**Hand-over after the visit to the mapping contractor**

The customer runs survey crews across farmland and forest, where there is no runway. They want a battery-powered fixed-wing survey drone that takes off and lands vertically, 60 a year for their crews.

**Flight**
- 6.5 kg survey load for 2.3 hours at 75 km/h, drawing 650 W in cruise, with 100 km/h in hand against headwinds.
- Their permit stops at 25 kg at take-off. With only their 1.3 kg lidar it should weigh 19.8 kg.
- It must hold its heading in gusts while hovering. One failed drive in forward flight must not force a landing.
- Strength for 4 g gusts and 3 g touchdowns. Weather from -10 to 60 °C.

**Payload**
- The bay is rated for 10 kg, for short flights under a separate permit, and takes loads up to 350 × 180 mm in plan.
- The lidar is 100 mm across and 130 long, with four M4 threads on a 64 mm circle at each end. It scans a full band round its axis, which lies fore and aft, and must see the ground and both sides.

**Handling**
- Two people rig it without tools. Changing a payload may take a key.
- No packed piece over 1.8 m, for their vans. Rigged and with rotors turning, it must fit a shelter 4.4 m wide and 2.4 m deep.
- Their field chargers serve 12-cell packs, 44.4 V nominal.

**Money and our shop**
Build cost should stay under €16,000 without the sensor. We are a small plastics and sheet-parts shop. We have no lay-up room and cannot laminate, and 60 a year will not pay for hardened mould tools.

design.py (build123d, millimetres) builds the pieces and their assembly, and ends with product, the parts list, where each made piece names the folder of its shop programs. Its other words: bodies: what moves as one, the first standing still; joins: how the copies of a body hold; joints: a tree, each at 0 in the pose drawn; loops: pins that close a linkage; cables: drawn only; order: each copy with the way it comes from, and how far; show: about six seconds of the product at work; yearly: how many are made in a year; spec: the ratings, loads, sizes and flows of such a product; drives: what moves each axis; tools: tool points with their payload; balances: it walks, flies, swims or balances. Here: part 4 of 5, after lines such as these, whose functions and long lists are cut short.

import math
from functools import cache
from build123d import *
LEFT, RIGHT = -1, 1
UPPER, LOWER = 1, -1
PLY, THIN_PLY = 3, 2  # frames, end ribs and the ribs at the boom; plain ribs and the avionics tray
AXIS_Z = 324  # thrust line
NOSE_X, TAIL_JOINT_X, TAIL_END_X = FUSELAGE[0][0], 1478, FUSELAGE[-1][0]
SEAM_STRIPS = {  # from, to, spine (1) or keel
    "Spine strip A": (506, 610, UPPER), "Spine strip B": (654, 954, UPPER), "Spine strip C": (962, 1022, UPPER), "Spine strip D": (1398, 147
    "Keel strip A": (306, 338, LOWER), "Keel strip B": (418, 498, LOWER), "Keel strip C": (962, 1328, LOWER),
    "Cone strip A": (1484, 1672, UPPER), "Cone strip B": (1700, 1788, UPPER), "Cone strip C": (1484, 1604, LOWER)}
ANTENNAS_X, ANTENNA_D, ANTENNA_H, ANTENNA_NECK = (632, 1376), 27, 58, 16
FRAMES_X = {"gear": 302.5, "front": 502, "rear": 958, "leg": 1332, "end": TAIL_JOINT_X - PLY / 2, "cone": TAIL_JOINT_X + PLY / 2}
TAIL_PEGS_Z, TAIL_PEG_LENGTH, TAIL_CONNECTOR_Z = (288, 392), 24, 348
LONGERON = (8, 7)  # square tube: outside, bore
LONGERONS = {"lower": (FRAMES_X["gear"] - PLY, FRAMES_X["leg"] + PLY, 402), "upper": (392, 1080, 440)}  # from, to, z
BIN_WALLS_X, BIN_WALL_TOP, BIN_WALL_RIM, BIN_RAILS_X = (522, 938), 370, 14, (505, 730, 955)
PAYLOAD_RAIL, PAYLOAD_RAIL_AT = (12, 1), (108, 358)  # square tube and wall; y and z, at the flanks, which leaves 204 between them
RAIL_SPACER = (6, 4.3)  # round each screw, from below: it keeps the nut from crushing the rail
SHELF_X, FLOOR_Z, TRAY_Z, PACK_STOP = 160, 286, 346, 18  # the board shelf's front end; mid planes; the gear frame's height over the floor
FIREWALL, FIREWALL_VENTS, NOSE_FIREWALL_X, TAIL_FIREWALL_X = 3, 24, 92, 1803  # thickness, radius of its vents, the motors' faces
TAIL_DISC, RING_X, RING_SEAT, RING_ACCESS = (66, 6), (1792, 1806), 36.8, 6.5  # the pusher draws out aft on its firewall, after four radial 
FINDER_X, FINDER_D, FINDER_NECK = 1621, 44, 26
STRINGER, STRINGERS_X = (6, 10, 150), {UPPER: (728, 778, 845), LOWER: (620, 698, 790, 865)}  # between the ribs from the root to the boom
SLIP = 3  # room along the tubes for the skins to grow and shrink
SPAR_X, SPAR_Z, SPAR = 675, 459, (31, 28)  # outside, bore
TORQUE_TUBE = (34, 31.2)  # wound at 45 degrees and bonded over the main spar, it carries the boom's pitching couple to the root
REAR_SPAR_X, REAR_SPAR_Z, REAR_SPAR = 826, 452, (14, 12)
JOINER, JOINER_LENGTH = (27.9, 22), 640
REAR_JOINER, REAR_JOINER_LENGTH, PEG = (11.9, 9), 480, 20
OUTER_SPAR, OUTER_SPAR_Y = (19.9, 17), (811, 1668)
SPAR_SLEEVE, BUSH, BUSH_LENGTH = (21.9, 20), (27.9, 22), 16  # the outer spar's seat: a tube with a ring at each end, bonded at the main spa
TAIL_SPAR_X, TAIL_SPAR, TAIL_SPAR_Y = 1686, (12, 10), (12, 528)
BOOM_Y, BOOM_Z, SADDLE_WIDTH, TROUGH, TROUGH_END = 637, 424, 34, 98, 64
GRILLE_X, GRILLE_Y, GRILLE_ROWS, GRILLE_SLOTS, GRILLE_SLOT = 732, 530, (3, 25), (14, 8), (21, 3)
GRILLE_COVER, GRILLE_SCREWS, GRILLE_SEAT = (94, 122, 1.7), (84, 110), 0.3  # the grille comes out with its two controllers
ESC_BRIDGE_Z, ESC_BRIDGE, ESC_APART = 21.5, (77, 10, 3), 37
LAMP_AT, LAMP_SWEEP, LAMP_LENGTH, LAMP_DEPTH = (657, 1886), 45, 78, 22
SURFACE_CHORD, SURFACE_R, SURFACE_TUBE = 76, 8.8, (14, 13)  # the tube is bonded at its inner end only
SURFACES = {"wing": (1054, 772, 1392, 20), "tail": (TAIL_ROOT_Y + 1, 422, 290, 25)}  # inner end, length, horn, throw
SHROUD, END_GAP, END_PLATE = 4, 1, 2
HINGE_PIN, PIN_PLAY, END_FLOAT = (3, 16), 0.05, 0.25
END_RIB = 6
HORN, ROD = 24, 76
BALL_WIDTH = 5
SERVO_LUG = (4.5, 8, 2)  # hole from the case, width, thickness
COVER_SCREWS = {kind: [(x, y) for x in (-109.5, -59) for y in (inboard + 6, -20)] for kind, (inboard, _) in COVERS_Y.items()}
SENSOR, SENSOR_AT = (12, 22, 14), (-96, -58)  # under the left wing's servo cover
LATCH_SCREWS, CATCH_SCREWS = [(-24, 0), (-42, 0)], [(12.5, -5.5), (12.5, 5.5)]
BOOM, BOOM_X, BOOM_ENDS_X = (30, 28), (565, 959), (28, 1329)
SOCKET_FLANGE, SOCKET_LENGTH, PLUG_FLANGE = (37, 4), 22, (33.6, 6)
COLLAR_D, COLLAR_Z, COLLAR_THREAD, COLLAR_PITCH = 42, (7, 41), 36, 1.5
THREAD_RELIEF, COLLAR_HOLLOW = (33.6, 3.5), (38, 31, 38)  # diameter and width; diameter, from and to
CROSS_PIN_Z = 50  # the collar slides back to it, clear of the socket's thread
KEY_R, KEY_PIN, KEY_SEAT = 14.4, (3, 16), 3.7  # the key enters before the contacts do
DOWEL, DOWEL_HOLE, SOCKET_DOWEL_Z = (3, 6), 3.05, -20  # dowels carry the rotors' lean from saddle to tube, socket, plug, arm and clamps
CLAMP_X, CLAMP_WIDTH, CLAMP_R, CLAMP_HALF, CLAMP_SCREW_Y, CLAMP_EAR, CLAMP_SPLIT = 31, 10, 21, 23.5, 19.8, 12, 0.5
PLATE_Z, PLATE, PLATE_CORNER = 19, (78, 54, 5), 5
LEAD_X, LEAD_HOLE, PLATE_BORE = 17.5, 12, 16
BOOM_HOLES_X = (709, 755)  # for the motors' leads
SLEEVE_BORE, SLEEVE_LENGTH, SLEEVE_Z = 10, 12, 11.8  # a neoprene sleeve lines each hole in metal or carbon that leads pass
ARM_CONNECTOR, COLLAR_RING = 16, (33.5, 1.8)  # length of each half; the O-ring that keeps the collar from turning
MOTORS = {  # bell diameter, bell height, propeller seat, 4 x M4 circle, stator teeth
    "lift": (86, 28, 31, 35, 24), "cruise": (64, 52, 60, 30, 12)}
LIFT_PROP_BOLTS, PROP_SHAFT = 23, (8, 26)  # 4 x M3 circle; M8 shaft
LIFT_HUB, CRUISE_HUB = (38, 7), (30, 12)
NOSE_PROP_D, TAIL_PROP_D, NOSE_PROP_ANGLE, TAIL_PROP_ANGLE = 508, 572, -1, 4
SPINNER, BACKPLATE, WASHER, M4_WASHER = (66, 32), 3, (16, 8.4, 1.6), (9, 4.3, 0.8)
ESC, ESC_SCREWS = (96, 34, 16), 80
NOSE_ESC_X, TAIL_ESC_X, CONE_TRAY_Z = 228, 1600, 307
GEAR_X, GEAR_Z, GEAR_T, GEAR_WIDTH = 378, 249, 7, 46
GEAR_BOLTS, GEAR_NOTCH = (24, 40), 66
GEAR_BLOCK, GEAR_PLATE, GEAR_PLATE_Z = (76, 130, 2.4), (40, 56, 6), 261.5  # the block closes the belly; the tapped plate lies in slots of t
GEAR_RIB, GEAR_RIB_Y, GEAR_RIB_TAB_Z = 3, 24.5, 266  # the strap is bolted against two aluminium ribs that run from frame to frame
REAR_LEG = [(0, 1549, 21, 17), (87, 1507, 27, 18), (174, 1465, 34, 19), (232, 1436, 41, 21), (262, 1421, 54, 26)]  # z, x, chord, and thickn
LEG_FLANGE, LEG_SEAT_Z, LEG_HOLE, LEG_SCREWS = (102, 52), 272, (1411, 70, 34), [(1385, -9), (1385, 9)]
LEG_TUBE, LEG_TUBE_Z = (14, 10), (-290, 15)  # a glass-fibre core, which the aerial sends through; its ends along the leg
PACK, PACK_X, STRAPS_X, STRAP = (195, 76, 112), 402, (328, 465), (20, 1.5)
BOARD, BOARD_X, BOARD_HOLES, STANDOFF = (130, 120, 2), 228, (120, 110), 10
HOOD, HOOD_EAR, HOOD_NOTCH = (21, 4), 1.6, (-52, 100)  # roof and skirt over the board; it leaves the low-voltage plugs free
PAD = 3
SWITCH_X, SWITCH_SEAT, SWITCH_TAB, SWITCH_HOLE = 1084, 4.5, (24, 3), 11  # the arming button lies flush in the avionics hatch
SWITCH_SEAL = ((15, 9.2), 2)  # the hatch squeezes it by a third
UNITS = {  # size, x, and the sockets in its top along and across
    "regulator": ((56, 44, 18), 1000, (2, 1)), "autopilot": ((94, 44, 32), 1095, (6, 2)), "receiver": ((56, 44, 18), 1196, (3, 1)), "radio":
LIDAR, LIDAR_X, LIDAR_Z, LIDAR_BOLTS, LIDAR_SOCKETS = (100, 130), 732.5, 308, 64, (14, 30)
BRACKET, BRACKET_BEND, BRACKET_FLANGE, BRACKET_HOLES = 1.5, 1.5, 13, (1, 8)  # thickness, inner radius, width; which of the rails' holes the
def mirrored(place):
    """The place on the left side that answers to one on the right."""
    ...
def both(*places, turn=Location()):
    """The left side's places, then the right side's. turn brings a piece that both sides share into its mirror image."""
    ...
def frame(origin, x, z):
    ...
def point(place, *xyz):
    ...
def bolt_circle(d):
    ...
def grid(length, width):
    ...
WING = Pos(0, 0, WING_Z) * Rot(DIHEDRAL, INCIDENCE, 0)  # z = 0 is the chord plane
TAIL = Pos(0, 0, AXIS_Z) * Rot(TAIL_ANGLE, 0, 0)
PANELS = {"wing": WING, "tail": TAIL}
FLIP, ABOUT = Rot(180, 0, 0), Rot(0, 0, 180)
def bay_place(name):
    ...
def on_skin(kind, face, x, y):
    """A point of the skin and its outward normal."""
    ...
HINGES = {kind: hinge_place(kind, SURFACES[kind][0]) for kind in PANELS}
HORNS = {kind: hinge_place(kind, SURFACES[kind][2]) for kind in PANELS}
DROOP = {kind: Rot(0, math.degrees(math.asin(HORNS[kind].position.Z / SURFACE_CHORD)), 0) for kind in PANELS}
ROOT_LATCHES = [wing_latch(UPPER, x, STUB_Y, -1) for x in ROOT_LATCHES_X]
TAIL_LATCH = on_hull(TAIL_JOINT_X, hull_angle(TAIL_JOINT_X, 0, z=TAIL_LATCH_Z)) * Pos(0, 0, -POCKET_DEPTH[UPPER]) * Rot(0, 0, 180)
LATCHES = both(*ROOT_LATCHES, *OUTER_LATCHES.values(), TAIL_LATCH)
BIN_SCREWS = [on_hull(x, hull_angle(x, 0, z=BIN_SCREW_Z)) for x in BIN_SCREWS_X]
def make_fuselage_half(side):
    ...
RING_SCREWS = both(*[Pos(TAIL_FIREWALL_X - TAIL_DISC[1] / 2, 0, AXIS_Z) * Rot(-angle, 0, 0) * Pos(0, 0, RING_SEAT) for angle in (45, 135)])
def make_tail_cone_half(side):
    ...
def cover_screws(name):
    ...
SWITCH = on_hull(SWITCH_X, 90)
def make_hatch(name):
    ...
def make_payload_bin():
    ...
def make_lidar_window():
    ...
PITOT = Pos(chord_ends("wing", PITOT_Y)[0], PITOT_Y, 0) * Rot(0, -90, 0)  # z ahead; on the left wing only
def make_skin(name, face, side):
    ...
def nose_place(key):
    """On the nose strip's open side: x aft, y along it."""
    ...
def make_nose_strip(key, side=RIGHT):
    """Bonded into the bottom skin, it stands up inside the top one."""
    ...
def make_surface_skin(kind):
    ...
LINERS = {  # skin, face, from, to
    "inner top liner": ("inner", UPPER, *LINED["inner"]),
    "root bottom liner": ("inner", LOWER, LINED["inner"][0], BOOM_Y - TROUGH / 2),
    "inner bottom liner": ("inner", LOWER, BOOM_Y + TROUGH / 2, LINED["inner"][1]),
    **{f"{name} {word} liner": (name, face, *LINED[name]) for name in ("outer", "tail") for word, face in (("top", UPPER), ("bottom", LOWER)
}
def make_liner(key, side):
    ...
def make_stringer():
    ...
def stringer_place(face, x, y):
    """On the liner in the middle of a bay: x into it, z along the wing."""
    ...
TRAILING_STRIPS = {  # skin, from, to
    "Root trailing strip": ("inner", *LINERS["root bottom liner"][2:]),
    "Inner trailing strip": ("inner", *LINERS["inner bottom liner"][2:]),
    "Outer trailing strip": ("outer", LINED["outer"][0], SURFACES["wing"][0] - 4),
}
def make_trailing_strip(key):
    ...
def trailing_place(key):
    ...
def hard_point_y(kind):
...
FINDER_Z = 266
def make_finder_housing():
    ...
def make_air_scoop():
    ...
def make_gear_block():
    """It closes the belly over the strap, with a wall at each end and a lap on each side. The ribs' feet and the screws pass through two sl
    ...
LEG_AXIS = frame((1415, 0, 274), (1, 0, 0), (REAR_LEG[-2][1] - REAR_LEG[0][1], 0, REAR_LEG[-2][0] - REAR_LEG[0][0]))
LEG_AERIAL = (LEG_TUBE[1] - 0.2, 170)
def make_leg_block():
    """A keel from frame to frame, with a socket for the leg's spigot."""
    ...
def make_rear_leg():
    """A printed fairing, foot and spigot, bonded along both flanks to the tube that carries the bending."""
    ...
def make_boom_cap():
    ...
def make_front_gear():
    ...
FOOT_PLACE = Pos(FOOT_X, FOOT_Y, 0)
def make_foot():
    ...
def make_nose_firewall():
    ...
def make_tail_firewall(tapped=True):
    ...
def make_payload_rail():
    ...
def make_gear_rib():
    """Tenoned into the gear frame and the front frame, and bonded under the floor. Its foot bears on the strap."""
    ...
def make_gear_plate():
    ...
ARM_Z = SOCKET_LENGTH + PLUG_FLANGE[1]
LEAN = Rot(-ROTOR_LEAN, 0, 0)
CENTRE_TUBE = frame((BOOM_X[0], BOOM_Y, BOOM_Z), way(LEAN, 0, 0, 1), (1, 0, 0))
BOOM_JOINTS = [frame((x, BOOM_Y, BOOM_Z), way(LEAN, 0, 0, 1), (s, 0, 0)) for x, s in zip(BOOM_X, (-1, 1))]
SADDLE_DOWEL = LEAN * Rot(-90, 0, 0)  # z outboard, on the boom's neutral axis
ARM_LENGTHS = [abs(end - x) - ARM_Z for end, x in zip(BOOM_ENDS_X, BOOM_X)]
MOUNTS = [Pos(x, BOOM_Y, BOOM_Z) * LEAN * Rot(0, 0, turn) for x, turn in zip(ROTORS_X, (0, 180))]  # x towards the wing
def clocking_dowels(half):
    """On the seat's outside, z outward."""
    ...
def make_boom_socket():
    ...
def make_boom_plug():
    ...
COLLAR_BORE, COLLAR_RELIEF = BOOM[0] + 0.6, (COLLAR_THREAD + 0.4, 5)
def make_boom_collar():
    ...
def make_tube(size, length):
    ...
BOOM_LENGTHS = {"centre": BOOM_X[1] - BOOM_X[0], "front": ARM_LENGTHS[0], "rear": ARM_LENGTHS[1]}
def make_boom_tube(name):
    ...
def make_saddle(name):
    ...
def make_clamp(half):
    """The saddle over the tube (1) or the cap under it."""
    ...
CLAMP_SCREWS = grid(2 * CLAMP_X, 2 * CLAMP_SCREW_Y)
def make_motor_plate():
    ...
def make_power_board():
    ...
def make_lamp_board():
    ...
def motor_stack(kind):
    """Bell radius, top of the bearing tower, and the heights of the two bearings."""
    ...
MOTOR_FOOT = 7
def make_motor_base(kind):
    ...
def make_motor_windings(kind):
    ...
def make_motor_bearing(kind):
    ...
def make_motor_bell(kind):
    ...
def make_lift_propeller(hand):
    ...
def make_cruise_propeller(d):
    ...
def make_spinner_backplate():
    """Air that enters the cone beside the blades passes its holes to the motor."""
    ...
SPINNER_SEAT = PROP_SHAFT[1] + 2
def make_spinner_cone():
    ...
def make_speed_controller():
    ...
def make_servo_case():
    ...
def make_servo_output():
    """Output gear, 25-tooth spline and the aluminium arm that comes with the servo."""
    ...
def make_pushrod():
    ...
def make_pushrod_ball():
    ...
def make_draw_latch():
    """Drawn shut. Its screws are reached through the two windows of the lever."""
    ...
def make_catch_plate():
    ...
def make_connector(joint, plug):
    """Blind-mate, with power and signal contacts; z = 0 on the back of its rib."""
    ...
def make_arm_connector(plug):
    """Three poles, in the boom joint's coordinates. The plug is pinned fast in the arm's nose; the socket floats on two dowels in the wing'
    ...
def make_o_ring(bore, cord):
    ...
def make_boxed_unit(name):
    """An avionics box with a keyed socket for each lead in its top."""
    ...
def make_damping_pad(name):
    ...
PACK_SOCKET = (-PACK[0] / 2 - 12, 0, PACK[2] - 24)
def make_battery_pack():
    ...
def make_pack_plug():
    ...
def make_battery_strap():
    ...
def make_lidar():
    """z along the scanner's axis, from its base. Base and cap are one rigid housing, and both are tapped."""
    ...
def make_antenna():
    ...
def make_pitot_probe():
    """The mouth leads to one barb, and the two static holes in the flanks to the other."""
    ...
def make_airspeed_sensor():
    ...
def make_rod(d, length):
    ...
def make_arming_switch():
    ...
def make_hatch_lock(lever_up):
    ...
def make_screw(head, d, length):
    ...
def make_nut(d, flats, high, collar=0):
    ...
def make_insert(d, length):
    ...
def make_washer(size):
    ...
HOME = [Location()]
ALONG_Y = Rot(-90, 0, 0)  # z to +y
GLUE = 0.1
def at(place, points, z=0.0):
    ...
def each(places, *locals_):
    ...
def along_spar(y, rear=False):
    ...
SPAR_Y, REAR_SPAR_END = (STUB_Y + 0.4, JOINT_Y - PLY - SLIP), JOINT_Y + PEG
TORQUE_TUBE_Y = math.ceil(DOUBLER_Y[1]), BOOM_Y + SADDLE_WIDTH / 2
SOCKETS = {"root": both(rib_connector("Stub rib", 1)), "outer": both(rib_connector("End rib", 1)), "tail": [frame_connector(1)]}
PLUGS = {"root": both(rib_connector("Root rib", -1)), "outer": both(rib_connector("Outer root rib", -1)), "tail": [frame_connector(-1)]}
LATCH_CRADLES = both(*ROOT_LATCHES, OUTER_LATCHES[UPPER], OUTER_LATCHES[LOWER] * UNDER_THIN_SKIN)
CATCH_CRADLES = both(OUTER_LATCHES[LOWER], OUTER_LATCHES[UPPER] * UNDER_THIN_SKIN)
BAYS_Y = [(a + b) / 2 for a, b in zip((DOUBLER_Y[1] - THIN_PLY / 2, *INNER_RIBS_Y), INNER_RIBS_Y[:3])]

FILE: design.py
STRINGERS = {face: [stringer_place(face, x, y) for y in BAYS_Y[:bays] for x in STRINGERS_X[face]] for face, bays in ((UPPER, 3), (LOWER, 2))}

GRILLE_AT, GRILLE_OUT = on_skin("wing", LOWER, GRILLE_X, GRILLE_Y)
GRILLE = WING * frame(GRILLE_AT, (1, 0, 0), -GRILLE_OUT)
WING_CONTROLLERS = [GRILLE * Pos(s * ESC_APART / 2, 0, ESC_BRIDGE_Z) * Rot(0, 0, 90) * FLIP for s in (-1, 1)]
CONTROLLERS = both(*WING_CONTROLLERS) + [Pos(NOSE_ESC_X, 0, FLOOR_Z - PLY / 2) * FLIP, Pos(TAIL_ESC_X, 0, CONE_TRAY_Z + PLY / 2)]
CONTROLLER_SCREWS = [place * Pos(s * ESC_SCREWS / 2, 0, -deck) * FLIP for place, deck in zip(CONTROLLERS, [ESC_BRIDGE[2]] * 4 + [PLY] * 2) for s in (-1, 1)]

ARMS, MOUNT_PLACES, MAIN_SADDLE = both(*BOOM_JOINTS), both(*MOUNTS), Pos(SPAR_X, BOOM_Y, BOOM_Z)
BOOM_DOWELS = [MAIN_SADDLE * SADDLE_DOWEL * Pos(0, 0, SADDLE_WIDTH / 2 - DOWEL[1]), *each(BOOM_JOINTS, Pos(BOOM[0] / 2 - DOWEL[1], 0, SOCKET_DOWEL_Z) * Rot(0, 90, 0))]
CLAMPS = each(MOUNT_PLACES, Pos(-CLAMP_X, 0, 0), Pos(CLAMP_X, 0, 0))
LIFT_MOTORS = each(MOUNT_PLACES, Pos(0, 0, PLATE_Z + PLATE[2]))
LIFT_PROPS = each(LIFT_MOTORS, Pos(0, 0, MOTORS["lift"][2]))
CRUISE_MOTORS = [frame((NOSE_FIREWALL_X, 0, AXIS_Z), (0, 0, 1), (-1, 0, 0)), frame((TAIL_FIREWALL_X, 0, AXIS_Z), (0, 0, 1), (1, 0, 0))]
NOSE_SEAT, TAIL_SEAT = (Pos(0, 0, AXIS_Z) * Rot(angle, 0, 0) * Pos(0, 0, -AXIS_Z) * motor * Pos(0, 0, MOTORS["cruise"][2])
                        for motor, angle in zip(CRUISE_MOTORS, (NOSE_PROP_ANGLE, TAIL_PROP_ANGLE)))
PROP_WASHERS = [NOSE_SEAT * Pos(0, 0, BACKPLATE + CRUISE_HUB[1]), TAIL_SEAT * Pos(0, 0, CRUISE_HUB[1])]

LEAD_VENTS = [(0, AXIS_Z - FIREWALL_VENTS), (FIREWALL_VENTS, AXIS_Z)]  # nose and tail
SLEEVES = [*both(*[Pos(x, BOOM_Y, BOOM_Z) * LEAN * Pos(0, 0, SLEEVE_Z) for x in BOOM_HOLES_X]), *each(MOUNT_PLACES, Pos(LEAD_X, 0, SLEEVE_Z)),
           *[Pos(x, *vent) * Rot(0, turn, 0) * Pos(0, 0, GLUE) for x, vent, turn in zip((NOSE_FIREWALL_X, TAIL_FIREWALL_X), LEAD_VENTS, (90, -90))]]

KINDS = list(PANELS)
SURFACE_PLACES = [PANELS[kind] * HINGES[kind] * DROOP[kind] for kind in KINDS]
LINKAGES = [PANELS[kind] * HORNS[kind] for kind in KINDS]
SERVOS = each(LINKAGES, Pos(-ROD, 0, 0))
SERVO_ARMS = [place * DROOP[kind] for place, kind in zip(SERVOS, KINDS)]
HORN_PLACES = [place * DROOP[kind] for place, kind in zip(LINKAGES, KINDS)]
BALLS = [place * Pos(0, 0, -HORN) * ALONG_Y for pair in zip(SERVO_ARMS, HORN_PLACES) for place in pair]
RODS = [place * Pos(point(DROOP[kind], 0, 0, -HORN)) for place, kind in zip(LINKAGES, KINDS)]
PIN_SEAT = 5.9
HINGE_PINS = [place * local * ALONG_Y for place, kind in zip(SURFACE_PLACES, KINDS)
              for local in (Pos(0, -END_GAP - PIN_SEAT, 0), Pos(0, SURFACES[kind][1] + END_GAP + PIN_SEAT - HINGE_PIN[1], 0))]


def surface_middle(kind):
    return SURFACE_PLACES[KINDS.index(kind)] * Pos(0, SURFACES[kind][1] / 2, 0)


def surface_halves(kind):
    return both(surface_middle(kind), surface_middle(kind) * FLIP)


def torque_tubes(kind):
    return both(SURFACE_PLACES[KINDS.index(kind)] * Pos(0, END_PLATE + GLUE, 0) * ALONG_Y)


def torque_tube_length(kind):
    return SURFACES[kind][1] - 2 * END_PLATE - SLIP


SURFACE_ENDS = both(*[place * local for place, kind in zip(SURFACE_PLACES, KINDS) for local in (Location(), Pos(0, SURFACES[kind][1], 0) * FLIP)], turn=FLIP)
LAMP_BOARDS = both(WING * LAMP * Pos(0, GLUE - LAMP_DEPTH, 0) * ALONG_Y)
PITOT_PLACE = mirrored(WING * PITOT)
HATCH_FASTENERS = cover_screws("battery") + cover_screws("avionics")
ANCHORS = both(*BIN_SCREWS)
ANTENNAS = [Pos(x, 0, antenna_z(x)) for x in ANTENNAS_X]
POWER_BOARD = Pos(BOARD_X, 0, FLOOR_Z + PLY / 2 + STANDOFF)
PACKS = both(Pos(PACK_X, PACK[1] / 2 + 0.25, FLOOR_Z + PLY / 2))
TRAY_TOP = TRAY_Z + THIN_PLY / 2
UNIT_PADS = {name: Pos(x, 0, TRAY_TOP) for name, (_, x, _) in UNITS.items()}
UNIT_PLACES = {name: place * Pos(0, 0, PAD) for name, place in UNIT_PADS.items()}
LIDAR_PLACE = frame((LIDAR_X, 0, LIDAR_Z), (0, 0, 1), (-1, 0, 0))
BRACKETS = [Pos(LIDAR_X - LIDAR[1], 0, LIDAR_Z) * ABOUT, Pos(LIDAR_X, 0, LIDAR_Z)]
LIDAR_SCREWS = each(BRACKETS, *[Pos(BRACKET, y, z) * Rot(0, 90, 0) for y, z in bolt_circle(LIDAR_BOLTS)])
SENSOR_PLACE = LINKAGES[0] * Pos(*SENSOR_AT, SERVO_Z - 0.4 - GLUE)

AERIAL = LEG_AXIS * Pos(0, 0, -LEG_AERIAL[1] - 9.9)


def copies(piece, places):
    return [place * piece for place in places]


if __name__ == "__main__":
    assembly = Compound(children=[
        *copies(make_fuselage_half(LEFT), HOME),  # Left fuselage half
        *copies(make_fuselage_half(RIGHT), HOME),  # Right fuselage half
        *copies(make_frame("gear"), [Pos(FRAMES_X["gear"], 0, 0)]),  # Gear frame
        *copies(make_frame("front"), [Pos(FRAMES_X["front"], 0, 0)]),  # Front frame
        *copies(make_frame("rear"), [Pos(FRAMES_X["rear"], 0, 0)]),  # Rear frame
        *copies(make_frame("leg"), [Pos(FRAMES_X["leg"], 0, 0)]),  # Leg frame
        *copies(make_frame("end"), [Pos(FRAMES_X["end"], 0, 0)]),  # End frame
        *copies(make_centre_beam(), both(BEAM)),  # Centre beam
        *copies(make_longeron("lower"), both(longeron_place("lower"))),  # Lower longeron
        *copies(make_longeron("upper"), both(longeron_place("upper"))),  # Upper longeron
        *copies(make_battery_floor(), [Pos(0, 0, FLOOR_Z)]),  # Battery floor
        *copies(make_board_shelf(), [Pos(0, 0, FLOOR_Z)]),  # Board shelf
        *copies(make_avionics_tray(), [Pos(0, 0, TRAY_Z)]),  # Avionics tray
        *copies(make_end_rib("Stub rib"), both(rib_place("Stub rib"))),  # Stub rib
        *copies(make_tube(JOINER, JOINER_LENGTH), [along_spar(-JOINER_LENGTH / 2)]),  # Main joiner
        *copies(make_tube(REAR_JOINER, REAR_JOINER_LENGTH), [along_spar(-REAR_JOINER_LENGTH / 2, rear=True)]),  # Rear joiner
        *copies(make_seam_strip("Spine strip A"), HOME),  # Spine strip A
        *copies(make_seam_strip("Spine strip B"), HOME),  # Spine strip B
        *copies(make_seam_strip("Spine strip C"), HOME),  # Spine strip C
        *copies(make_seam_strip("Spine strip D"), HOME),  # Spine strip D
        *copies(make_seam_strip("Keel strip A"), HOME),  # Keel strip A
        *copies(make_seam_strip("Keel strip B"), HOME),  # Keel strip B
        *copies(make_seam_strip("Keel strip C"), HOME),  # Keel strip C
        *copies(make_nose_ring(), HOME),  # Nose ring
        *copies(make_insert(3, 6), NOSE_POSTS),  # Nose insert
        *copies(make_nose_firewall(), [Pos(NOSE_FIREWALL_X + FIREWALL / 2, 0, 0)]),  # Nose firewall
        *copies(make_screw("button", 3, 8), each(NOSE_POSTS, Pos(0, 0, FIREWALL))),  # Firewall screw
        *copies(make_vent_panel(), HOME),  # Vent panel
        *copies(make_hatch("battery"), [bay_place("battery")]),  # Battery hatch
        *copies(make_hatch("avionics"), [bay_place("avionics")]),  # Avionics hatch
        *copies(make_hatch_frame("battery"), HOME),  # Battery hatch frame
        *copies(make_hatch_frame("avionics"), HOME),  # Avionics hatch frame
        *copies(make_insert(4, 6), each(HATCH_FASTENERS, Pos(0, 0, -INSERT_DEPTH))),  # Hatch insert
        *copies(make_hatch_lock(True), HATCH_FASTENERS[:1]),  # Front hatch lock
        *copies(make_hatch_lock(False), HATCH_FASTENERS[1:2]),  # Rear hatch lock
        *copies(make_screw("button", 4, 8), HATCH_FASTENERS[2:]),  # Hatch screw

        *copies(make_payload_bin(), [bay_place("bin")]),  # Payload bin
        *copies(make_bin_wall(BIN_WALLS_X[0]), [Pos(BIN_WALLS_X[0], 0, 0)]),  # Front bin wall
        *copies(make_bin_wall(BIN_WALLS_X[1]), [Pos(BIN_WALLS_X[1], 0, 0)]),  # Rear bin wall
        *copies(make_payload_rail(), both(Pos(0, *PAYLOAD_RAIL_AT))),  # Payload rail
        *copies(make_lidar_bracket(), BRACKETS),  # Lidar bracket
        *copies(make_washer(M4_WASHER), at(Location(), BRACKET_SCREWS, RAIL_TOP + BRACKET)),  # Bracket washer
        *copies(make_screw("cap", 4, 20), at(Location(), BRACKET_SCREWS, RAIL_TOP + BRACKET + M4_WASHER[2])),  # Bracket screw
        *copies(make_tube(RAIL_SPACER, PAYLOAD_RAIL[0] - PAYLOAD_RAIL[1]), at(Location(), BRACKET_SCREWS, RAIL_TOP - PAYLOAD_RAIL[0])),  # Rail spacer
        *copies(make_nut(4, 7, 3.2, collar=1.8), each(at(Location(), BRACKET_SCREWS, RAIL_TOP - PAYLOAD_RAIL[0]), FLIP)),  # Bracket nut
        *copies(make_lidar_window(), HOME),  # Lidar window
        *copies(make_lidar(), [LIDAR_PLACE]),  # Lidar
        *copies(make_washer(M4_WASHER), LIDAR_SCREWS),  # Lidar washer
        *copies(make_screw("button", 4, 10), each(LIDAR_SCREWS, Pos(0, 0, M4_WASHER[2]))),  # Lidar screw
        *copies(make_bin_rail(0, LEFT), HOME),  # Left front bin rail
        *copies(make_bin_rail(1, LEFT), HOME),  # Left rear bin rail
        *copies(make_bin_rail(0, RIGHT), HOME),  # Right front bin rail
        *copies(make_bin_rail(1, RIGHT), HOME),  # Right rear bin rail
        *copies(make_insert(4, 6), each(ANCHORS, Pos(0, 0, -INSERT_DEPTH))),  # Bin insert
        *copies(make_washer(M4_WASHER), ANCHORS),  # Bin washer
        *copies(make_screw("button", 4, 8), each(ANCHORS, Pos(0, 0, M4_WASHER[2]))),  # Bin screw

        *copies(make_front_gear(), HOME),  # Front gear
        *copies(make_foot(), both(FOOT_PLACE, turn=ABOUT)),  # Foot
        *copies(make_gear_block(), HOME),  # Gear block
        *copies(make_gear_rib(), both(Pos(0, GEAR_RIB_Y, 0))),  # Gear rib
        *copies(make_gear_plate(), [Pos(GEAR_X, 0, GEAR_PLATE_Z)]),  # Gear plate
        *copies(make_screw("button", 5, 25), each(at(Pos(GEAR_X, 0, GEAR_Z), grid(*GEAR_BOLTS), -GEAR_T), FLIP)),  # Gear screw
        *copies(make_rear_leg(), HOME),  # Rear leg
        *copies(make_tube(LEG_TUBE, LEG_TUBE_Z[1] - LEG_TUBE_Z[0]), [LEG_AXIS * Pos(0, 0, LEG_TUBE_Z[0])]),  # Leg tube
        *copies(make_leg_block(), HOME),  # Leg block
        *copies(make_insert(4, 6), each(at(Location(), LEG_SCREWS, LEG_SEAT_Z), FLIP)),  # Leg insert
        *copies(make_screw("button", 4, 16), each(at(Location(), LEG_SCREWS, REAR_LEG[-1][0]), FLIP)),  # Leg screw
        *copies(make_rod(*LEG_AERIAL), [AERIAL]),  # Link aerial

        *copies(make_battery_pack(), PACKS),  # Battery pack
        *copies(make_pack_plug(), each(PACKS, Pos(PACK_SOCKET))),  # Pack plug
        *copies(make_battery_strap(), [Pos(x, 0, FLOOR_Z) for x in STRAPS_X]),  # Battery strap
        *copies(make_power_board(), [POWER_BOARD]),  # Power board
        *copies(make_nut(3, 5.5, STANDOFF), at(POWER_BOARD, grid(*BOARD_HOLES), -STANDOFF)),  # Standoff
        *copies(make_screw("button", 3, 8), each(at(POWER_BOARD, grid(*BOARD_HOLES), -STANDOFF - PLY), FLIP)),  # Standoff screw
        *copies(make_board_hood(), [POWER_BOARD * Pos(0, 0, BOARD[2])]),  # Board hood
        *copies(make_screw("button", 3, 8), at(POWER_BOARD, grid(*BOARD_HOLES), BOARD[2] + HOOD_EAR)),  # Board screw
        *copies(make_damping_pad("autopilot"), [UNIT_PADS["autopilot"]]),  # Damping pad
        *copies(make_damping_pad("receiver"), [UNIT_PADS[name] for name in ("receiver", "radio", "regulator")]),  # Small pad
        *copies(make_boxed_unit("autopilot"), [UNIT_PLACES["autopilot"]]),  # Autopilot
        *copies(make_boxed_unit("receiver"), [UNIT_PLACES["receiver"]]),  # Satellite receiver
        *copies(make_boxed_unit("radio"), [UNIT_PLACES["radio"]]),  # Data radio
        *copies(make_boxed_unit("regulator"), [UNIT_PLACES["regulator"]]),  # Servo regulator
        *copies(make_tube(*SWITCH_SEAL), [SWITCH * Pos(0, 0, 2 - SWITCH_SEAT)]),  # Switch seal
        *copies(make_arming_switch(), [SWITCH * Pos(0, 0, -SWITCH_SEAT)]),  # Arming switch
        *copies(make_nut(12, 18, 6), [SWITCH * Pos(0, 0, -SWITCH_SEAT - SWITCH_TAB[1]) * FLIP]),  # Switch nut
        *copies(make_antenna_seat(ANTENNAS_X[0]), HOME),  # Front antenna seat
        *copies(make_antenna_seat(ANTENNAS_X[1]), HOME),  # Rear antenna seat
        *copies(make_antenna(), ANTENNAS),  # Antenna
        *copies(make_nut(8, 13, 4), each(ANTENNAS, Pos(0, 0, -ANTENNA_SEAT) * FLIP)),  # Antenna nut

        *copies(make_tail_cone_half(LEFT), HOME),  # Left cone half
        *copies(make_tail_cone_half(RIGHT), HOME),  # Right cone half
        *copies(make_seam_strip("Cone strip A"), HOME),  # Cone strip A
        *copies(make_seam_strip("Cone strip B"), HOME),  # Cone strip B
        *copies(make_seam_strip("Cone strip C"), HOME),  # Cone strip C
        *copies(make_frame("cone"), [Pos(FRAMES_X["cone"], 0, 0)]),  # Cone frame
        *copies(make_tube(REAR_JOINER, TAIL_PEG_LENGTH), [Pos(TAIL_JOINT_X - TAIL_PEG_LENGTH / 2, 0, z) * Rot(0, 90, 0) for z in TAIL_PEGS_Z]),  # Tail peg
        *copies(make_cone_tray(), [Pos(0, 0, CONE_TRAY_Z)]),  # Cone tray
        *copies(make_tail_bulkhead(), HOME),  # Tail bulkhead
        *copies(make_tail_motor_ring(), HOME),  # Tail motor ring
        *copies(make_tail_firewall(), HOME),  # Tail firewall
        *copies(make_screw("button", 3, 8), RING_SCREWS),  # Ring screw
        *copies(make_finder_housing(), HOME),  # Finder housing
        *copies(make_rod(20, 16), [Pos(FINDER_X, 0, FINDER_Z + 0.5)]),  # Height finder
        *copies(make_air_scoop(), HOME),  # Air scoop
        *copies(make_tube(TAIL_SPAR, TAIL_SPAR_Y[1] - TAIL_SPAR_Y[0]), both(TAIL * Pos(TAIL_SPAR_X, TAIL_SPAR_Y[0] + GLUE, 0) * ALONG_Y)),  # Tail spar
        *copies(make_tail_root(LEFT), [mirrored(TAIL)]),  # Left tail root
        *copies(make_tail_root(RIGHT), [TAIL]),  # Right tail root
        *copies(make_rib("Tail rib A"), both(rib_place("Tail rib A"))),  # Tail rib A
        *copies(make_rib("Tail rib B"), both(rib_place("Tail rib B"))),  # Tail rib B
        *copies(make_rib("Tail rib C"), both(rib_place("Tail rib C"))),  # Tail rib C
        *copies(make_rear_web("tail"), both(web_place("tail"), turn=ABOUT)),  # Tail web
        *copies(make_tail_tip(), both(TAIL, turn=FLIP)),  # Tail tip
        *copies(make_skin("tail", UPPER, LEFT), [mirrored(TAIL)]),  # Left tail top skin
        *copies(make_skin("tail", LOWER, LEFT), [mirrored(TAIL)]),  # Left tail bottom skin
        *copies(make_skin("tail", UPPER, RIGHT), [TAIL]),  # Right tail top skin
        *copies(make_skin("tail", LOWER, RIGHT), [TAIL]),  # Right tail bottom skin
        *copies(make_liner("tail top liner", LEFT), [mirrored(TAIL)]),  # Left tail top liner
        *copies(make_liner("tail top liner", RIGHT), [TAIL]),  # Right tail top liner
        *copies(make_liner("tail bottom liner", LEFT), [mirrored(TAIL)]),  # Left tail bottom liner
        *copies(make_liner("tail bottom liner", RIGHT), [TAIL]),  # Right tail bottom liner
        *copies(make_nose_strip("tail"), both(TAIL * nose_place("tail"), turn=FLIP)),  # Tail nose strip

        *copies(make_tube(SPAR, SPAR_Y[1] - SPAR_Y[0]), both(along_spar(SPAR_Y[0]))),  # Main spar
        *copies(make_tube(TORQUE_TUBE, TORQUE_TUBE_Y[1] - TORQUE_TUBE_Y[0]), both(along_spar(TORQUE_TUBE_Y[0]))),  # Torque tube
        *copies(make_tube(REAR_SPAR, REAR_SPAR_END - SPAR_Y[0]), both(along_spar(SPAR_Y[0], rear=True))),  # Rear spar
        *copies(make_tube(SPAR_SLEEVE, SPAR_Y[1] - OUTER_SPAR_Y[0]), both(along_spar(OUTER_SPAR_Y[0]))),  # Spar sleeve
        *copies(make_tube(BUSH, BUSH_LENGTH), both(along_spar(OUTER_SPAR_Y[0]), along_spar(SPAR_Y[1] - BUSH_LENGTH))),  # Joiner bush
        *copies(make_end_rib("Root rib"), both(rib_place("Root rib"))),  # Root rib
        *copies(make_root_doubler(), both(WING * Pos(0, sum(DOUBLER_Y) / 2, 0))),  # Root doubler
        *copies(make_rib("Inner rib A"), both(rib_place("Inner rib A"))),  # Inner rib A
        *copies(make_rib("Inner rib B"), both(rib_place("Inner rib B"))),  # Inner rib B
        *copies(make_rib("Inner rib C"), both(rib_place("Inner rib C"))),  # Inner rib C
        *copies(make_rib("Inner rib D"), both(rib_place("Inner rib D"))),  # Inner rib D
        *copies(make_rib("Inner rib E"), both(rib_place("Inner rib E"))),  # Inner rib E
        *copies(make_end_rib("End rib"), both(rib_place("End rib"))),  # End rib
        *copies(make_grille_frame(), both(GRILLE)),  # Grille frame
        *copies(make_grille_cover(), both(GRILLE)),  # Grille cover
        *copies(make_screw("pan", 2.9, 9.5), both(*each(at(GRILLE, grid(*GRILLE_SCREWS), GRILLE_SEAT), FLIP))),  # Grille screw
        *copies(make_skin("inner", UPPER, LEFT), [mirrored(WING)]),  # Left inner wing top skin
        *copies(make_skin("inner", LOWER, LEFT), [mirrored(WING)]),  # Left inner wing bottom skin
        *copies(make_skin("inner", UPPER, RIGHT), [WING]),  # Right inner wing top skin
        *copies(make_skin("inner", LOWER, RIGHT), [WING]),  # Right inner wing bottom skin
        *copies(make_liner("inner top liner", LEFT), [mirrored(WING)]),  # Left inner top liner
        *copies(make_liner("inner top liner", RIGHT), [WING]),  # Right inner top liner
        *copies(make_liner("root bottom liner", LEFT), [mirrored(WING)]),  # Left root bottom liner
        *copies(make_liner("root bottom liner", RIGHT), [WING]),  # Right root bottom liner
        *copies(make_liner("inner bottom liner", LEFT), [mirrored(WING)]),  # Left inner bottom liner
        *copies(make_liner("inner bottom liner", RIGHT), [WING]),  # Right inner bottom liner
        *copies(make_nose_strip("root", LEFT), [mirrored(WING * nose_place("root"))]),  # Left root nose strip
        *copies(make_nose_strip("root", RIGHT), [WING * nose_place("root")]),  # Right root nose strip
        *copies(make_nose_strip("inner", LEFT), [mirrored(WING * nose_place("inner"))]),  # Left inner nose strip
        *copies(make_nose_strip("inner", RIGHT), [WING * nose_place("inner")]),  # Right inner nose strip
        *copies(make_trailing_strip("Root trailing strip"), both(trailing_place("Root trailing strip"))),  # Root trailing strip
        *copies(make_trailing_strip("Inner trailing strip"), both(trailing_place("Inner trailing strip"))),  # Inner trailing strip
        *copies(make_stringer(), both(*STRINGERS[UPPER], *STRINGERS[LOWER])),  # Stringer
        *copies(make_tube(OUTER_SPAR, OUTER_SPAR_Y[1] - OUTER_SPAR_Y[0]), both(along_spar(OUTER_SPAR_Y[0]))),  # Outer spar
        *copies(make_end_rib("Outer root rib"), both(rib_place("Outer root rib"))),  # Outer root rib
        *copies(make_rib("Outer rib A"), both(rib_place("Outer rib A"))),  # Outer rib A
        *copies(make_rib("Outer rib B"), both(rib_place("Outer rib B"))),  # Outer rib B
        *copies(make_rib("Outer rib C"), both(rib_place("Outer rib C"))),  # Outer rib C
        *copies(make_rib("Outer rib D"), both(rib_place("Outer rib D"))),  # Outer rib D
        *copies(make_rear_web("wing"), both(web_place("wing"), turn=ABOUT)),  # Wing web
        *copies(make_hinge_rib(), both(WING * HINGES["wing"] * Pos(0, -END_GAP - END_RIB / 2, 0))),  # Hinge rib
        *copies(make_skin("outer", UPPER, LEFT), [mirrored(WING)]),  # Left outer wing top skin
        *copies(make_skin("outer", LOWER, LEFT), [mirrored(WING)]),  # Left outer wing bottom skin
        *copies(make_skin("outer", UPPER, RIGHT), [WING]),  # Right outer wing top skin
        *copies(make_skin("outer", LOWER, RIGHT), [WING]),  # Right outer wing bottom skin
        *copies(make_liner("outer top liner", LEFT), [mirrored(WING)]),  # Left outer top liner
        *copies(make_liner("outer top liner", RIGHT), [WING]),  # Right outer top liner
        *copies(make_liner("outer bottom liner", LEFT), [mirrored(WING)]),  # Left outer bottom liner
        *copies(make_liner("outer bottom liner", RIGHT), [WING]),  # Right outer bottom liner
        *copies(make_nose_strip("outer", LEFT), [mirrored(WING * nose_place("outer"))]),  # Left outer nose strip
        *copies(make_nose_strip("outer", RIGHT), [WING * nose_place("outer")]),  # Right outer nose strip
        *copies(make_trailing_strip("Outer trailing strip"), both(trailing_place("Outer trailing strip"))),  # Outer trailing strip
        *copies(make_wing_tip(LEFT), [mirrored(WING)]),  # Left wing tip
        *copies(make_wing_tip(RIGHT), [WING]),  # Right wing tip
        *copies(make_lamp_board(), LAMP_BOARDS[:1]),  # Left lamp board
        *copies(make_lamp_board(), LAMP_BOARDS[1:]),  # Right lamp board
        *copies(make_lamp_lens(LEFT), [mirrored(WING)]),  # Left lamp lens
        *copies(make_lamp_lens(RIGHT), [WING]),  # Right lamp lens
        *copies(make_pitot_block(), [mirrored(WING)]),  # Pitot block
        *copies(make_pitot_probe(), [PITOT_PLACE]),  # Pitot probe
        *copies(make_airspeed_sensor(), [mirrored(SENSOR_PLACE)]),  # Airspeed sensor

        *copies(make_surface_skin("wing"), surface_halves("wing")),  # Aileron skin
        *copies(make_surface_skin("tail"), surface_halves("tail")),  # Ruddervator skin
        *copies(make_surface_core("wing"), surface_halves("wing")),  # Aileron core
        *copies(make_surface_core("tail"), surface_halves("tail")),  # Ruddervator core
        *copies(make_hard_point(), both(*[surface_middle(kind) * Pos(0, hard_point_y(kind), 0) for kind in KINDS])),  # Hard point
        *copies(make_tube(SURFACE_TUBE, torque_tube_length("wing")), torque_tubes("wing")),  # Aileron tube
        *copies(make_tube(SURFACE_TUBE, torque_tube_length("tail")), torque_tubes("tail")),  # Ruddervator tube
        *copies(make_surface_end(), SURFACE_ENDS),  # Surface end
        *copies(make_rod(*HINGE_PIN), both(*HINGE_PINS)),  # Hinge pin
        *copies(make_control_horn(), both(*each(HORN_PLACES, Pos(0, -(BALL_WIDTH + HORN_WIDTH) / 2, 0)))),  # Control horn
        *copies(make_insert(3, 4), both(*each(BALLS[1::2], Pos(0, 0, -BALL_WIDTH / 2)))),  # Horn insert
        *copies(make_servo_frame("wing", LEFT), [mirrored(LINKAGES[0])]),  # Left wing servo frame
        *copies(make_servo_frame("wing", RIGHT), [LINKAGES[0]]),  # Right wing servo frame
        *copies(make_servo_frame("tail", LEFT), [mirrored(LINKAGES[1])]),  # Left tail servo frame
        *copies(make_servo_frame("tail", RIGHT), [LINKAGES[1]]),  # Right tail servo frame
        *copies(make_servo_case(), both(*SERVOS, turn=FLIP)),  # Servo case
        *copies(make_servo_output(), both(*SERVO_ARMS, turn=ABOUT)),  # Servo output
        *copies(make_screw("pan", 2.9, 9.5), both(*each(LINKAGES, *each(at(Location(), SERVO_LUGS, -SERVO_LUG[2] / 2), FLIP)))),  # Servo screw
        *copies(make_pushrod(), both(*RODS)),  # Pushrod
        *copies(make_pushrod_ball(), both(*BALLS)),  # Pushrod ball
        *copies(make_screw("button", 3, 8), both(*each(BALLS, Pos(0, 0, BALL_WIDTH / 2)))),  # Link screw
        *copies(make_servo_cover("wing", LEFT), [mirrored(LINKAGES[0])]),  # Left wing servo cover
        *copies(make_servo_cover("wing", RIGHT), [LINKAGES[0]]),  # Right wing servo cover
        *copies(make_servo_cover("tail", LEFT), [mirrored(LINKAGES[1])]),  # Left tail servo cover
        *copies(make_servo_cover("tail", RIGHT), [LINKAGES[1]]),  # Right tail servo cover
        *copies(make_screw("pan", 2.9, 9.5), both(*[seat * FLIP for place, kind in zip(LINKAGES, KINDS) for seat in at(place, COVER_SCREWS[kind], COVER_SEAT)])),  # Cover screw

        *copies(make_draw_latch(), LATCHES),  # Draw latch
        *copies(make_catch_plate(), LATCHES),  # Catch plate
        *copies(make_cradle(*CRADLES["Latch cradle"]), LATCH_CRADLES),  # Latch cradle
        *copies(make_cradle(*CRADLES["Catch cradle"]), CATCH_CRADLES),  # Catch cradle
        *copies(make_cradle(*CRADLES["Stub cradle"]), both(*ROOT_LATCHES)),  # Stub cradle
        *copies(make_cradle(*CRADLES["Cone cradle"]), both(TAIL_LATCH)),  # Cone cradle
        *copies(make_cradle(*CRADLES["End cradle"]), both(TAIL_LATCH)),  # End cradle
        *copies(make_screw("pan", 2.9, 9.5), each(LATCHES, *at(Location(), LATCH_SCREWS, 1))),  # Latch screw
        *copies(make_screw("pan", 2.9, 9.5), each(LATCHES, *at(Location(), CATCH_SCREWS, 1))),  # Catch screw
        *copies(make_connector("root", False), SOCKETS["root"]),  # Root socket
        *copies(make_connector("root", True), PLUGS["root"]),  # Root plug
        *copies(make_connector("outer", False), SOCKETS["outer"]),  # Outer socket
        *copies(make_connector("outer", True), PLUGS["outer"]),  # Outer plug
        *copies(make_connector("tail", False), SOCKETS["tail"]),  # Tail socket
        *copies(make_connector("tail", True), PLUGS["tail"]),  # Tail plug

        *copies(make_saddle("main"), both(MAIN_SADDLE, turn=ABOUT)),  # Main saddle
        *copies(make_saddle("rear"), both(Pos(REAR_SPAR_X, BOOM_Y, BOOM_Z))),  # Rear saddle
        *copies(make_boom_tube("centre"), both(CENTRE_TUBE)),  # Boom centre tube
        *copies(make_boom_tube("front"), both(BOOM_JOINTS[0] * Pos(0, 0, ARM_Z))),  # Front arm tube
        *copies(make_boom_tube("rear"), both(BOOM_JOINTS[1] * Pos(0, 0, ARM_Z))),  # Rear arm tube
        *copies(make_boom_socket(), ARMS),  # Boom socket
        *copies(make_boom_plug(), ARMS),  # Boom plug
        *copies(make_boom_collar(), ARMS),  # Boom collar
        *copies(make_o_ring(*COLLAR_RING), each(ARMS, Pos(0, 0, ARM_Z - COLLAR_RELIEF[1] / 2))),  # Collar ring
        *copies(make_arm_connector(False), ARMS),  # Arm lead socket
        *copies(make_arm_connector(True), ARMS),  # Arm lead plug
        *copies(make_rod(*DOWEL), each(ARMS, *each(clocking_dowels("socket") + clocking_dowels("plug"), Pos(0, 0, -DOWEL[1] - GLUE)))),  # Clocking dowel
        *copies(make_tube((LEAD_HOLE - 0.1, SLEEVE_BORE), SLEEVE_LENGTH), SLEEVES),  # Lead sleeve
        *copies(make_rod(*KEY_PIN), each(ARMS, Pos(KEY_R, 0, SOCKET_LENGTH + KEY_SEAT - KEY_PIN[1]))),  # Key pin
        *copies(make_rod(*DOWEL), both(*BOOM_DOWELS)),  # Boom dowel
        *copies(make_rod(*DOWEL), each(CLAMPS, Pos(0, 0, PLATE_Z - GLUE - DOWEL[1]))),  # Clamp dowel
        *copies(make_screw("button", 3, 6), each(ARMS, Pos(BOOM[0] / 2, 0, ARM_Z + CROSS_PIN_Z) * Rot(0, 90, 0))),  # Cross screw
        *copies(make_boom_cap(), [place * Pos(0, 0, ARM_Z + length) for place, length in zip(ARMS, ARM_LENGTHS * 2)]),  # Boom cap
        *copies(make_clamp(UPPER), CLAMPS),  # Clamp saddle
        *copies(make_clamp(LOWER), CLAMPS),  # Clamp cap
        *copies(make_screw("cap", 3, 35), each(MOUNT_PLACES, *each(at(Location(), CLAMP_SCREWS, -CLAMP_EAR), FLIP))),  # Clamp screw
        *copies(make_motor_plate(), each(MOUNT_PLACES, Pos(0, 0, PLATE_Z))),  # Motor plate

        *copies(make_motor_base("lift"), LIFT_MOTORS),  # Lift motor base
        *copies(make_motor_windings("lift"), LIFT_MOTORS),  # Lift motor stator
        *copies(make_motor_bearing("lift"), each(LIFT_MOTORS, *[Pos(0, 0, z) for z in motor_stack("lift")[2]])),  # Lift motor bearing
        *copies(make_motor_bell("lift"), LIFT_MOTORS),  # Lift motor bell
        *copies(make_screw("button", 4, 10), each(LIFT_MOTORS, *each(at(Location(), bolt_circle(MOTORS["lift"][3]), -PLATE[2]), FLIP))),  # Lift motor screw
        *copies(make_lift_propeller(LEFT), [LIFT_PROPS[0], LIFT_PROPS[3]]),  # Clockwise lift propeller
        *copies(make_lift_propeller(RIGHT), [LIFT_PROPS[1], LIFT_PROPS[2]]),  # Anticlockwise lift propeller
        *copies(make_screw("button", 3, 12), each(LIFT_PROPS, *at(Location(), bolt_circle(LIFT_PROP_BOLTS), LIFT_HUB[1]))),  # Hub screw
        *copies(make_motor_base("cruise"), CRUISE_MOTORS),  # Cruise motor base
        *copies(make_motor_windings("cruise"), CRUISE_MOTORS),  # Cruise motor stator
        *copies(make_motor_bearing("cruise"), each(CRUISE_MOTORS, *[Pos(0, 0, z) for z in motor_stack("cruise")[2]])),  # Cruise motor bearing
        *copies(make_motor_bell("cruise"), CRUISE_MOTORS),  # Cruise motor bell
        *copies(make_screw("button", 4, 8), each(at(CRUISE_MOTORS[0], bolt_circle(MOTORS["cruise"][3]), -FIREWALL), FLIP)),  # Nose motor screw
        *copies(make_screw("button", 4, 10), each(at(CRUISE_MOTORS[1], bolt_circle(MOTORS["cruise"][3]), -TAIL_DISC[1]), FLIP)),  # Tail motor screw
        *copies(make_spinner_backplate(), [NOSE_SEAT]),  # Spinner backplate

        *copies(make_cruise_propeller(NOSE_PROP_D), [NOSE_SEAT * Pos(0, 0, BACKPLATE + CRUISE_HUB[1] / 2)]),  # Nose propeller
        *copies(make_cruise_propeller(TAIL_PROP_D), [TAIL_SEAT * Pos(0, 0, CRUISE_HUB[1] / 2) * FLIP]),  # Tail propeller
        *copies(make_washer(WASHER), PROP_WASHERS),  # Shaft washer
        *copies(make_nut(8, 13, 6.8, collar=2.4), each(PROP_WASHERS, Pos(0, 0, WASHER[2]))),  # Shaft nut
        *copies(make_spinner_cone(), [NOSE_SEAT]),  # Spinner cone
        *copies(make_screw("button", 3, 8), [NOSE_SEAT * Pos(0, 0, SPINNER_SEAT + 1)]),  # Spinner screw
        *copies(make_speed_controller(), CONTROLLERS),  # Speed controller
        *copies(make_screw("button", 3, 8), CONTROLLER_SCREWS),  # Controller screw
    ])


# The product

SIDES = ("Left", "Right")
GREY, BLACK, ANODISED = "#c4c6c8 paint", "#161616 paint", "#1c1c1e anodised"
GREY_SHEET = "#c4c6c8 plastic"  # the ASA is coloured through and needs no paint, which would weigh 0.25 kg
ALU, STRONG_ALU, SHEET_ALU = "aluminium 6061-T6", "aluminium 7075-T6", "aluminium 5052-H32"
CARBON_DENSITY, GLASS_DENSITY = 1.55e-3, 1.9e-3


def made(material, finish, *names, **words):
    return {name: {"folder": name.lower().replace(" ", "_"), "material": material, "finish": finish, **words} for name in names}


def pairs(*names):
    return [f"{side} {name}" for name in names for side in SIDES]


def unit(bought, finish, material, grams, *threads):
    return {"bought": bought, "finish": finish, "material": material, "grams": grams, **({"threads": list(threads)} if threads else {})}


def standard(size, *names, finish="stainless steel"):
    return {name: {"bought": size, "finish": finish} for name in names}


def wall_area(size):
    return math.pi / 4 * (size[0] ** 2 - size[1] ** 2)


def carbon_tube(size, length, kind="", finish="#202020 plastic", work=""):
    return unit(f"{kind}carbon fibre tube {size[0]} x {size[1]}, cut to {length:.0f}{work}", finish, "carbon fibre", round(wall_area(size) * length * CARBON_DENSITY, 1))


def square_tube(size, length):
    grams = round((size[0] ** 2 - size[1] ** 2) * length * CARBON_DENSITY, 1)
    return unit(f"pultruded square carbon fibre tube {size[0]} x {size[0]}, bore {size[1]} x {size[1]}, cut to {length}", "#202020 plastic", "carbon fibre", grams)


def thread(male, d, start, length, pitch=None):
    x, y, z = start
    return {"male": male, "d": d, "pitch": pitch or {3: 0.5, 4: 0.7, 8: 1.25}[d], "from": [x, y, z], "to": [x, y, z + length]}


def tapped(d, points, z, depth):
    return [thread(False, d, (*xy, z), depth) for xy in points]


def motor(kind, bought, finish, grams, *shaft_threads):
    name = kind.capitalize()
    return {f"{name} motor base": unit(bought, finish, "aluminium", grams[0], *tapped(4, bolt_circle(MOTORS[kind][3]), 0, MOTOR_FOOT - 0.5)),
            f"{name} motor stator": unit(bought, "copper", "copper", grams[1]),
            f"{name} motor bearing": unit(bought, "steel", "steel", grams[2]),
            f"{name} motor bell": unit(bought, finish, "aluminium", grams[3], *shaft_threads)}


SERVO_NAME = "wing servo 15 mm with two lugs, 7.4 V, 2 N m, steel gears 300:1, magnetic encoder, with arm"
ROD_NAME = "M3 pushrod with two ball links, 76 between centres"
SPINNER_NAME = "aluminium spinner 66 for two blades, 8 mm shaft"
CONNECTOR_KINDS = {"root": ("4 x 75 A and 12 signal contacts", 18), "outer": ("8 signal contacts of 5 A", 4), "tail": ("2 x 90 A and 12 signal contacts", 14)}  # and grams
SHAFT_END = MOTORS["cruise"][2] + PROP_SHAFT[1]

PIECES = {
    **made("ASA", GREY_SHEET, *pairs("fuselage half", "cone half", *[f"{part} {face} skin" for part in ("inner wing", "outer wing", "tail") for face in ("top", "bottom")]),
           "Battery hatch", "Avionics hatch", "Payload bin", "Aileron skin", "Ruddervator skin"),
    **made("ASA", "#d8d8d4 plastic", *pairs("root nose strip", "inner nose strip", "outer nose strip"), "Tail nose strip", *SEAM_STRIPS),
    **made("foam", "#d9cf9a foam", *pairs(*LINERS), *TRAILING_STRIPS, "Stringer", "Wing web", "Tail web", "Aileron core", "Ruddervator core"),
    **made("spruce", "spruce", "Hard point"),
    **made("PC", "#101010 plastic", "Lidar window"),
    **made("plywood", "birch", *RIBS, "Root doubler", "Gear frame", "Front frame", "Rear frame", "Leg frame", "End frame", "Cone frame", "Centre beam", "Battery floor", "Board shelf", "Avionics tray",
           "Cone tray", "Hinge rib", "Front bin wall", "Rear bin wall"),
    **made("PA12", GREY, *pairs("wing tip", "tail root", "wing servo cover", "tail servo cover"), "Tail tip", "Vent panel", "Grille cover", "Air scoop", "Surface end", "Control horn", "Boom cap"),
    **made("PA12", "#d8d8d4 plastic", *pairs("wing servo frame", "tail servo frame", "front bin rail", "rear bin rail"), "Battery hatch frame", "Avionics hatch frame",
           "Front antenna seat", "Rear antenna seat", "Gear block", "Leg block", "Tail bulkhead", "Tail motor ring", "Grille frame", "Pitot block",
           *CRADLES, "Nose ring", "Board hood"),
    **made("PA12", BLACK, "Rear leg", "Foot", "Finder housing"),
    **made("resin", "#d8392f plastic", "Left lamp lens"),
    **made("resin", "#2fae5a plastic", "Right lamp lens"),
    **made(STRONG_ALU, BLACK, "Front gear"),
    **made(ALU, "aluminium", "Nose firewall", "Tail firewall", "Gear plate", "Gear rib", "Payload rail"),
    **made(SHEET_ALU, "aluminium", "Lidar bracket"),
    **made(ALU, ANODISED, "Main saddle", "Rear saddle", "Boom plug", "Clamp saddle", "Clamp cap", "Motor plate"),
    **made(ALU, ANODISED, "Boom socket", threads=[thread(True, COLLAR_THREAD, (0, 0, SOCKET_LENGTH), SOCKET_FLANGE[1] + THREAD_RELIEF[1] - SOCKET_LENGTH, COLLAR_PITCH)]),
    **made(ALU, ANODISED, "Boom collar", threads=[thread(False, COLLAR_THREAD, (0, 0, COLLAR_Z[0]), ARM_Z - COLLAR_RELIEF[1] - COLLAR_Z[0], COLLAR_PITCH)]),
    **made("FR4", "green", "Power board", *pairs("lamp board")),

    "Main joiner": carbon_tube(JOINER, JOINER_LENGTH),
    "Rear joiner": carbon_tube(REAR_JOINER, REAR_JOINER_LENGTH),
    "Tail peg": carbon_tube(REAR_JOINER, TAIL_PEG_LENGTH),
    "Main spar": carbon_tube(SPAR, SPAR_Y[1] - SPAR_Y[0]),
    "Torque tube": carbon_tube(TORQUE_TUBE, TORQUE_TUBE_Y[1] - TORQUE_TUBE_Y[0], "+-45 degree filament-wound "),
    "Rear spar": carbon_tube(REAR_SPAR, REAR_SPAR_END - SPAR_Y[0]),
    "Spar sleeve": carbon_tube(SPAR_SLEEVE, SPAR_Y[1] - OUTER_SPAR_Y[0]),
    "Joiner bush": carbon_tube(BUSH, BUSH_LENGTH),
    "Outer spar": carbon_tube(OUTER_SPAR, OUTER_SPAR_Y[1] - OUTER_SPAR_Y[0]),
    "Tail spar": carbon_tube(TAIL_SPAR, TAIL_SPAR_Y[1] - TAIL_SPAR_Y[0]),
    "Aileron tube": carbon_tube(SURFACE_TUBE, torque_tube_length("wing")),
    "Ruddervator tube": carbon_tube(SURFACE_TUBE, torque_tube_length("tail")),
    **{name: carbon_tube(BOOM, BOOM_LENGTHS[key], "roll-wrapped ", GREY, " and drilled") for key, name in (("centre", "Boom centre tube"), ("front", "Front arm tube"), ("rear", "Rear arm tube"))},
    **{f"{name.capitalize()} longeron": square_tube(LONGERON, longeron_length(name)) for name in LONGERONS},
    "Leg tube": unit(f"pultruded glass fibre tube {LEG_TUBE[0]} x {LEG_TUBE[1]}, cut to {LEG_TUBE_Z[1] - LEG_TUBE_Z[0]}", "#e4e2d4 plastic", "glass fibre reinforced plastic",
                     round(wall_area(LEG_TUBE) * (LEG_TUBE_Z[1] - LEG_TUBE_Z[0]) * GLASS_DENSITY, 1)),

    **motor("lift", "brushless outrunner motor 86 x 28, 150 rpm/V, 44.4 V, 2300 W", ANODISED, (60, 195, 10, 115), *tapped(3, bolt_circle(LIFT_PROP_BOLTS), MOTORS["lift"][2], -6)),
    **motor("cruise", "brushless outrunner motor 64 x 52, 130 rpm/V, 44.4 V, 1800 W", "aluminium", (55, 215, 9, 140),
            thread(True, 8, (0, 0, SHAFT_END), -PROP_SHAFT[1]), thread(False, 3, (0, 0, SHAFT_END), -6)),
    "Clockwise lift propeller": unit("carbon propeller 26 x 8.5, clockwise", "#141414 plastic", "carbon fibre", 68),
    "Anticlockwise lift propeller": unit("carbon propeller 26 x 8.5, anticlockwise", "#141414 plastic", "carbon fibre", 68),
    "Nose propeller": unit("carbon propeller 20 x 13", "#141414 plastic", "carbon fibre", 62),
    "Tail propeller": unit("carbon propeller 22.5 x 14", "#141414 plastic", "carbon fibre", 72),
    "Spinner backplate": unit(SPINNER_NAME, "aluminium", "aluminium", 22),
    "Spinner cone": unit(SPINNER_NAME, "aluminium", "aluminium", 28),
    "Speed controller": unit("brushless speed controller 12S, 80 A, sensorless, with current limit, potted", ANODISED, "aluminium", 85, *tapped(3, [(s * ESC_SCREWS / 2, 0) for s in (-1, 1)], 0, 6.5)),
    "Servo case": unit(SERVO_NAME, "#303030 plastic", "aluminium", 36),
    "Servo output": unit(SERVO_NAME, "aluminium", "aluminium", 4,
                         {"male": False, "d": 3, "pitch": 0.5, "from": [0, -BALL_WIDTH / 2, -HORN], "to": [0, -BALL_WIDTH / 2 - 3.5, -HORN]}),
    "Pushrod": unit(ROD_NAME, "steel", "steel", 5),
    "Pushrod ball": unit(ROD_NAME, "steel", "steel", 0.8),

    "Battery pack": unit("semi-solid lithium battery pack 12S, 44.4 V 20 Ah, with protection board, fuse and thermistor", "#2b3f66 plastic", "plastic", 3400),
    "Pack plug": unit("anti-spark plug, 2 poles, 180 A", "#e0b020 plastic", "nylon", 20),
    "Battery strap": unit("hook-and-loop strap 20 wide", "black fabric", "fabric", 9),
    "Autopilot": unit("autopilot with triple inertial sensors and barometer, two supply inputs, 5 V 3 W", "#d8741e plastic", "plastic", 75),
    "Damping pad": unit("self-adhesive damping foam pad 90 x 40 x 3", "grey foam", "foam", 2),
    "Small pad": unit("self-adhesive damping foam pad 52 x 40 x 3", "grey foam", "foam", 1),
    "Switch seal": unit("self-adhesive closed-cell foam washer 15 x 9 x 2", "grey foam", "foam", 0.1),
    "Rail spacer": unit("round aluminium spacer M4 x 11, outside 6", "aluminium", "aluminium", 0.4),
    "Satellite receiver": unit("two-antenna RTK satellite receiver, 5 V 1.5 W", "#303030 plastic", "plastic", 45),
    "Data radio": unit("data radio 900 MHz, 5 V 5 W", "aluminium", "aluminium", 60),
    "Servo regulator": unit("potted step-down regulator, 18 to 90 V in, 7.4 V 15 A out, with a fuse for each output", ANODISED, "aluminium", 70),
    "Antenna": unit("helical satellite antenna 27 x 58, M8 bulkhead stud", "#141414 plastic", "plastic", 20, thread(True, 8, (0, 0, 0), -16)),
    "Link aerial": unit("sleeve dipole aerial 900 MHz, 10 x 170", "#141414 plastic", "plastic", 12),
    "Arming switch": unit("arming push switch with lamp, M12 bush, 5 V", "#b4b6b8 plastic", "plastic", 8, thread(True, 12, (0, 0, 0), -18, 1)),
    "Height finder": unit("laser height finder 20 x 16, 5 V 0.5 W", "#141414 plastic", "plastic", 8),
    "Pitot probe": unit("pitot-static probe 5 x 47 with stem and two barbs", "#141414 plastic", "plastic", 6),
    "Airspeed sensor": unit("digital differential airspeed sensor with two barbs, 5 V 0.1 W", "#303030 plastic", "plastic", 4),
    "Lidar": unit("survey lidar 100 x 130, 12 V 18 W", "#3a3d42 paint", "aluminium", 1300, *tapped(4, bolt_circle(LIDAR_BOLTS), 0, 9), *tapped(4, bolt_circle(LIDAR_BOLTS), LIDAR[1], -9)),
    **{f"{joint.capitalize()} {half}": unit(f"blind-mate connector {half}, {contacts}", "#303030 plastic", "nylon", grams)
       for joint, (contacts, grams) in CONNECTOR_KINDS.items() for half in ("socket", "plug")},
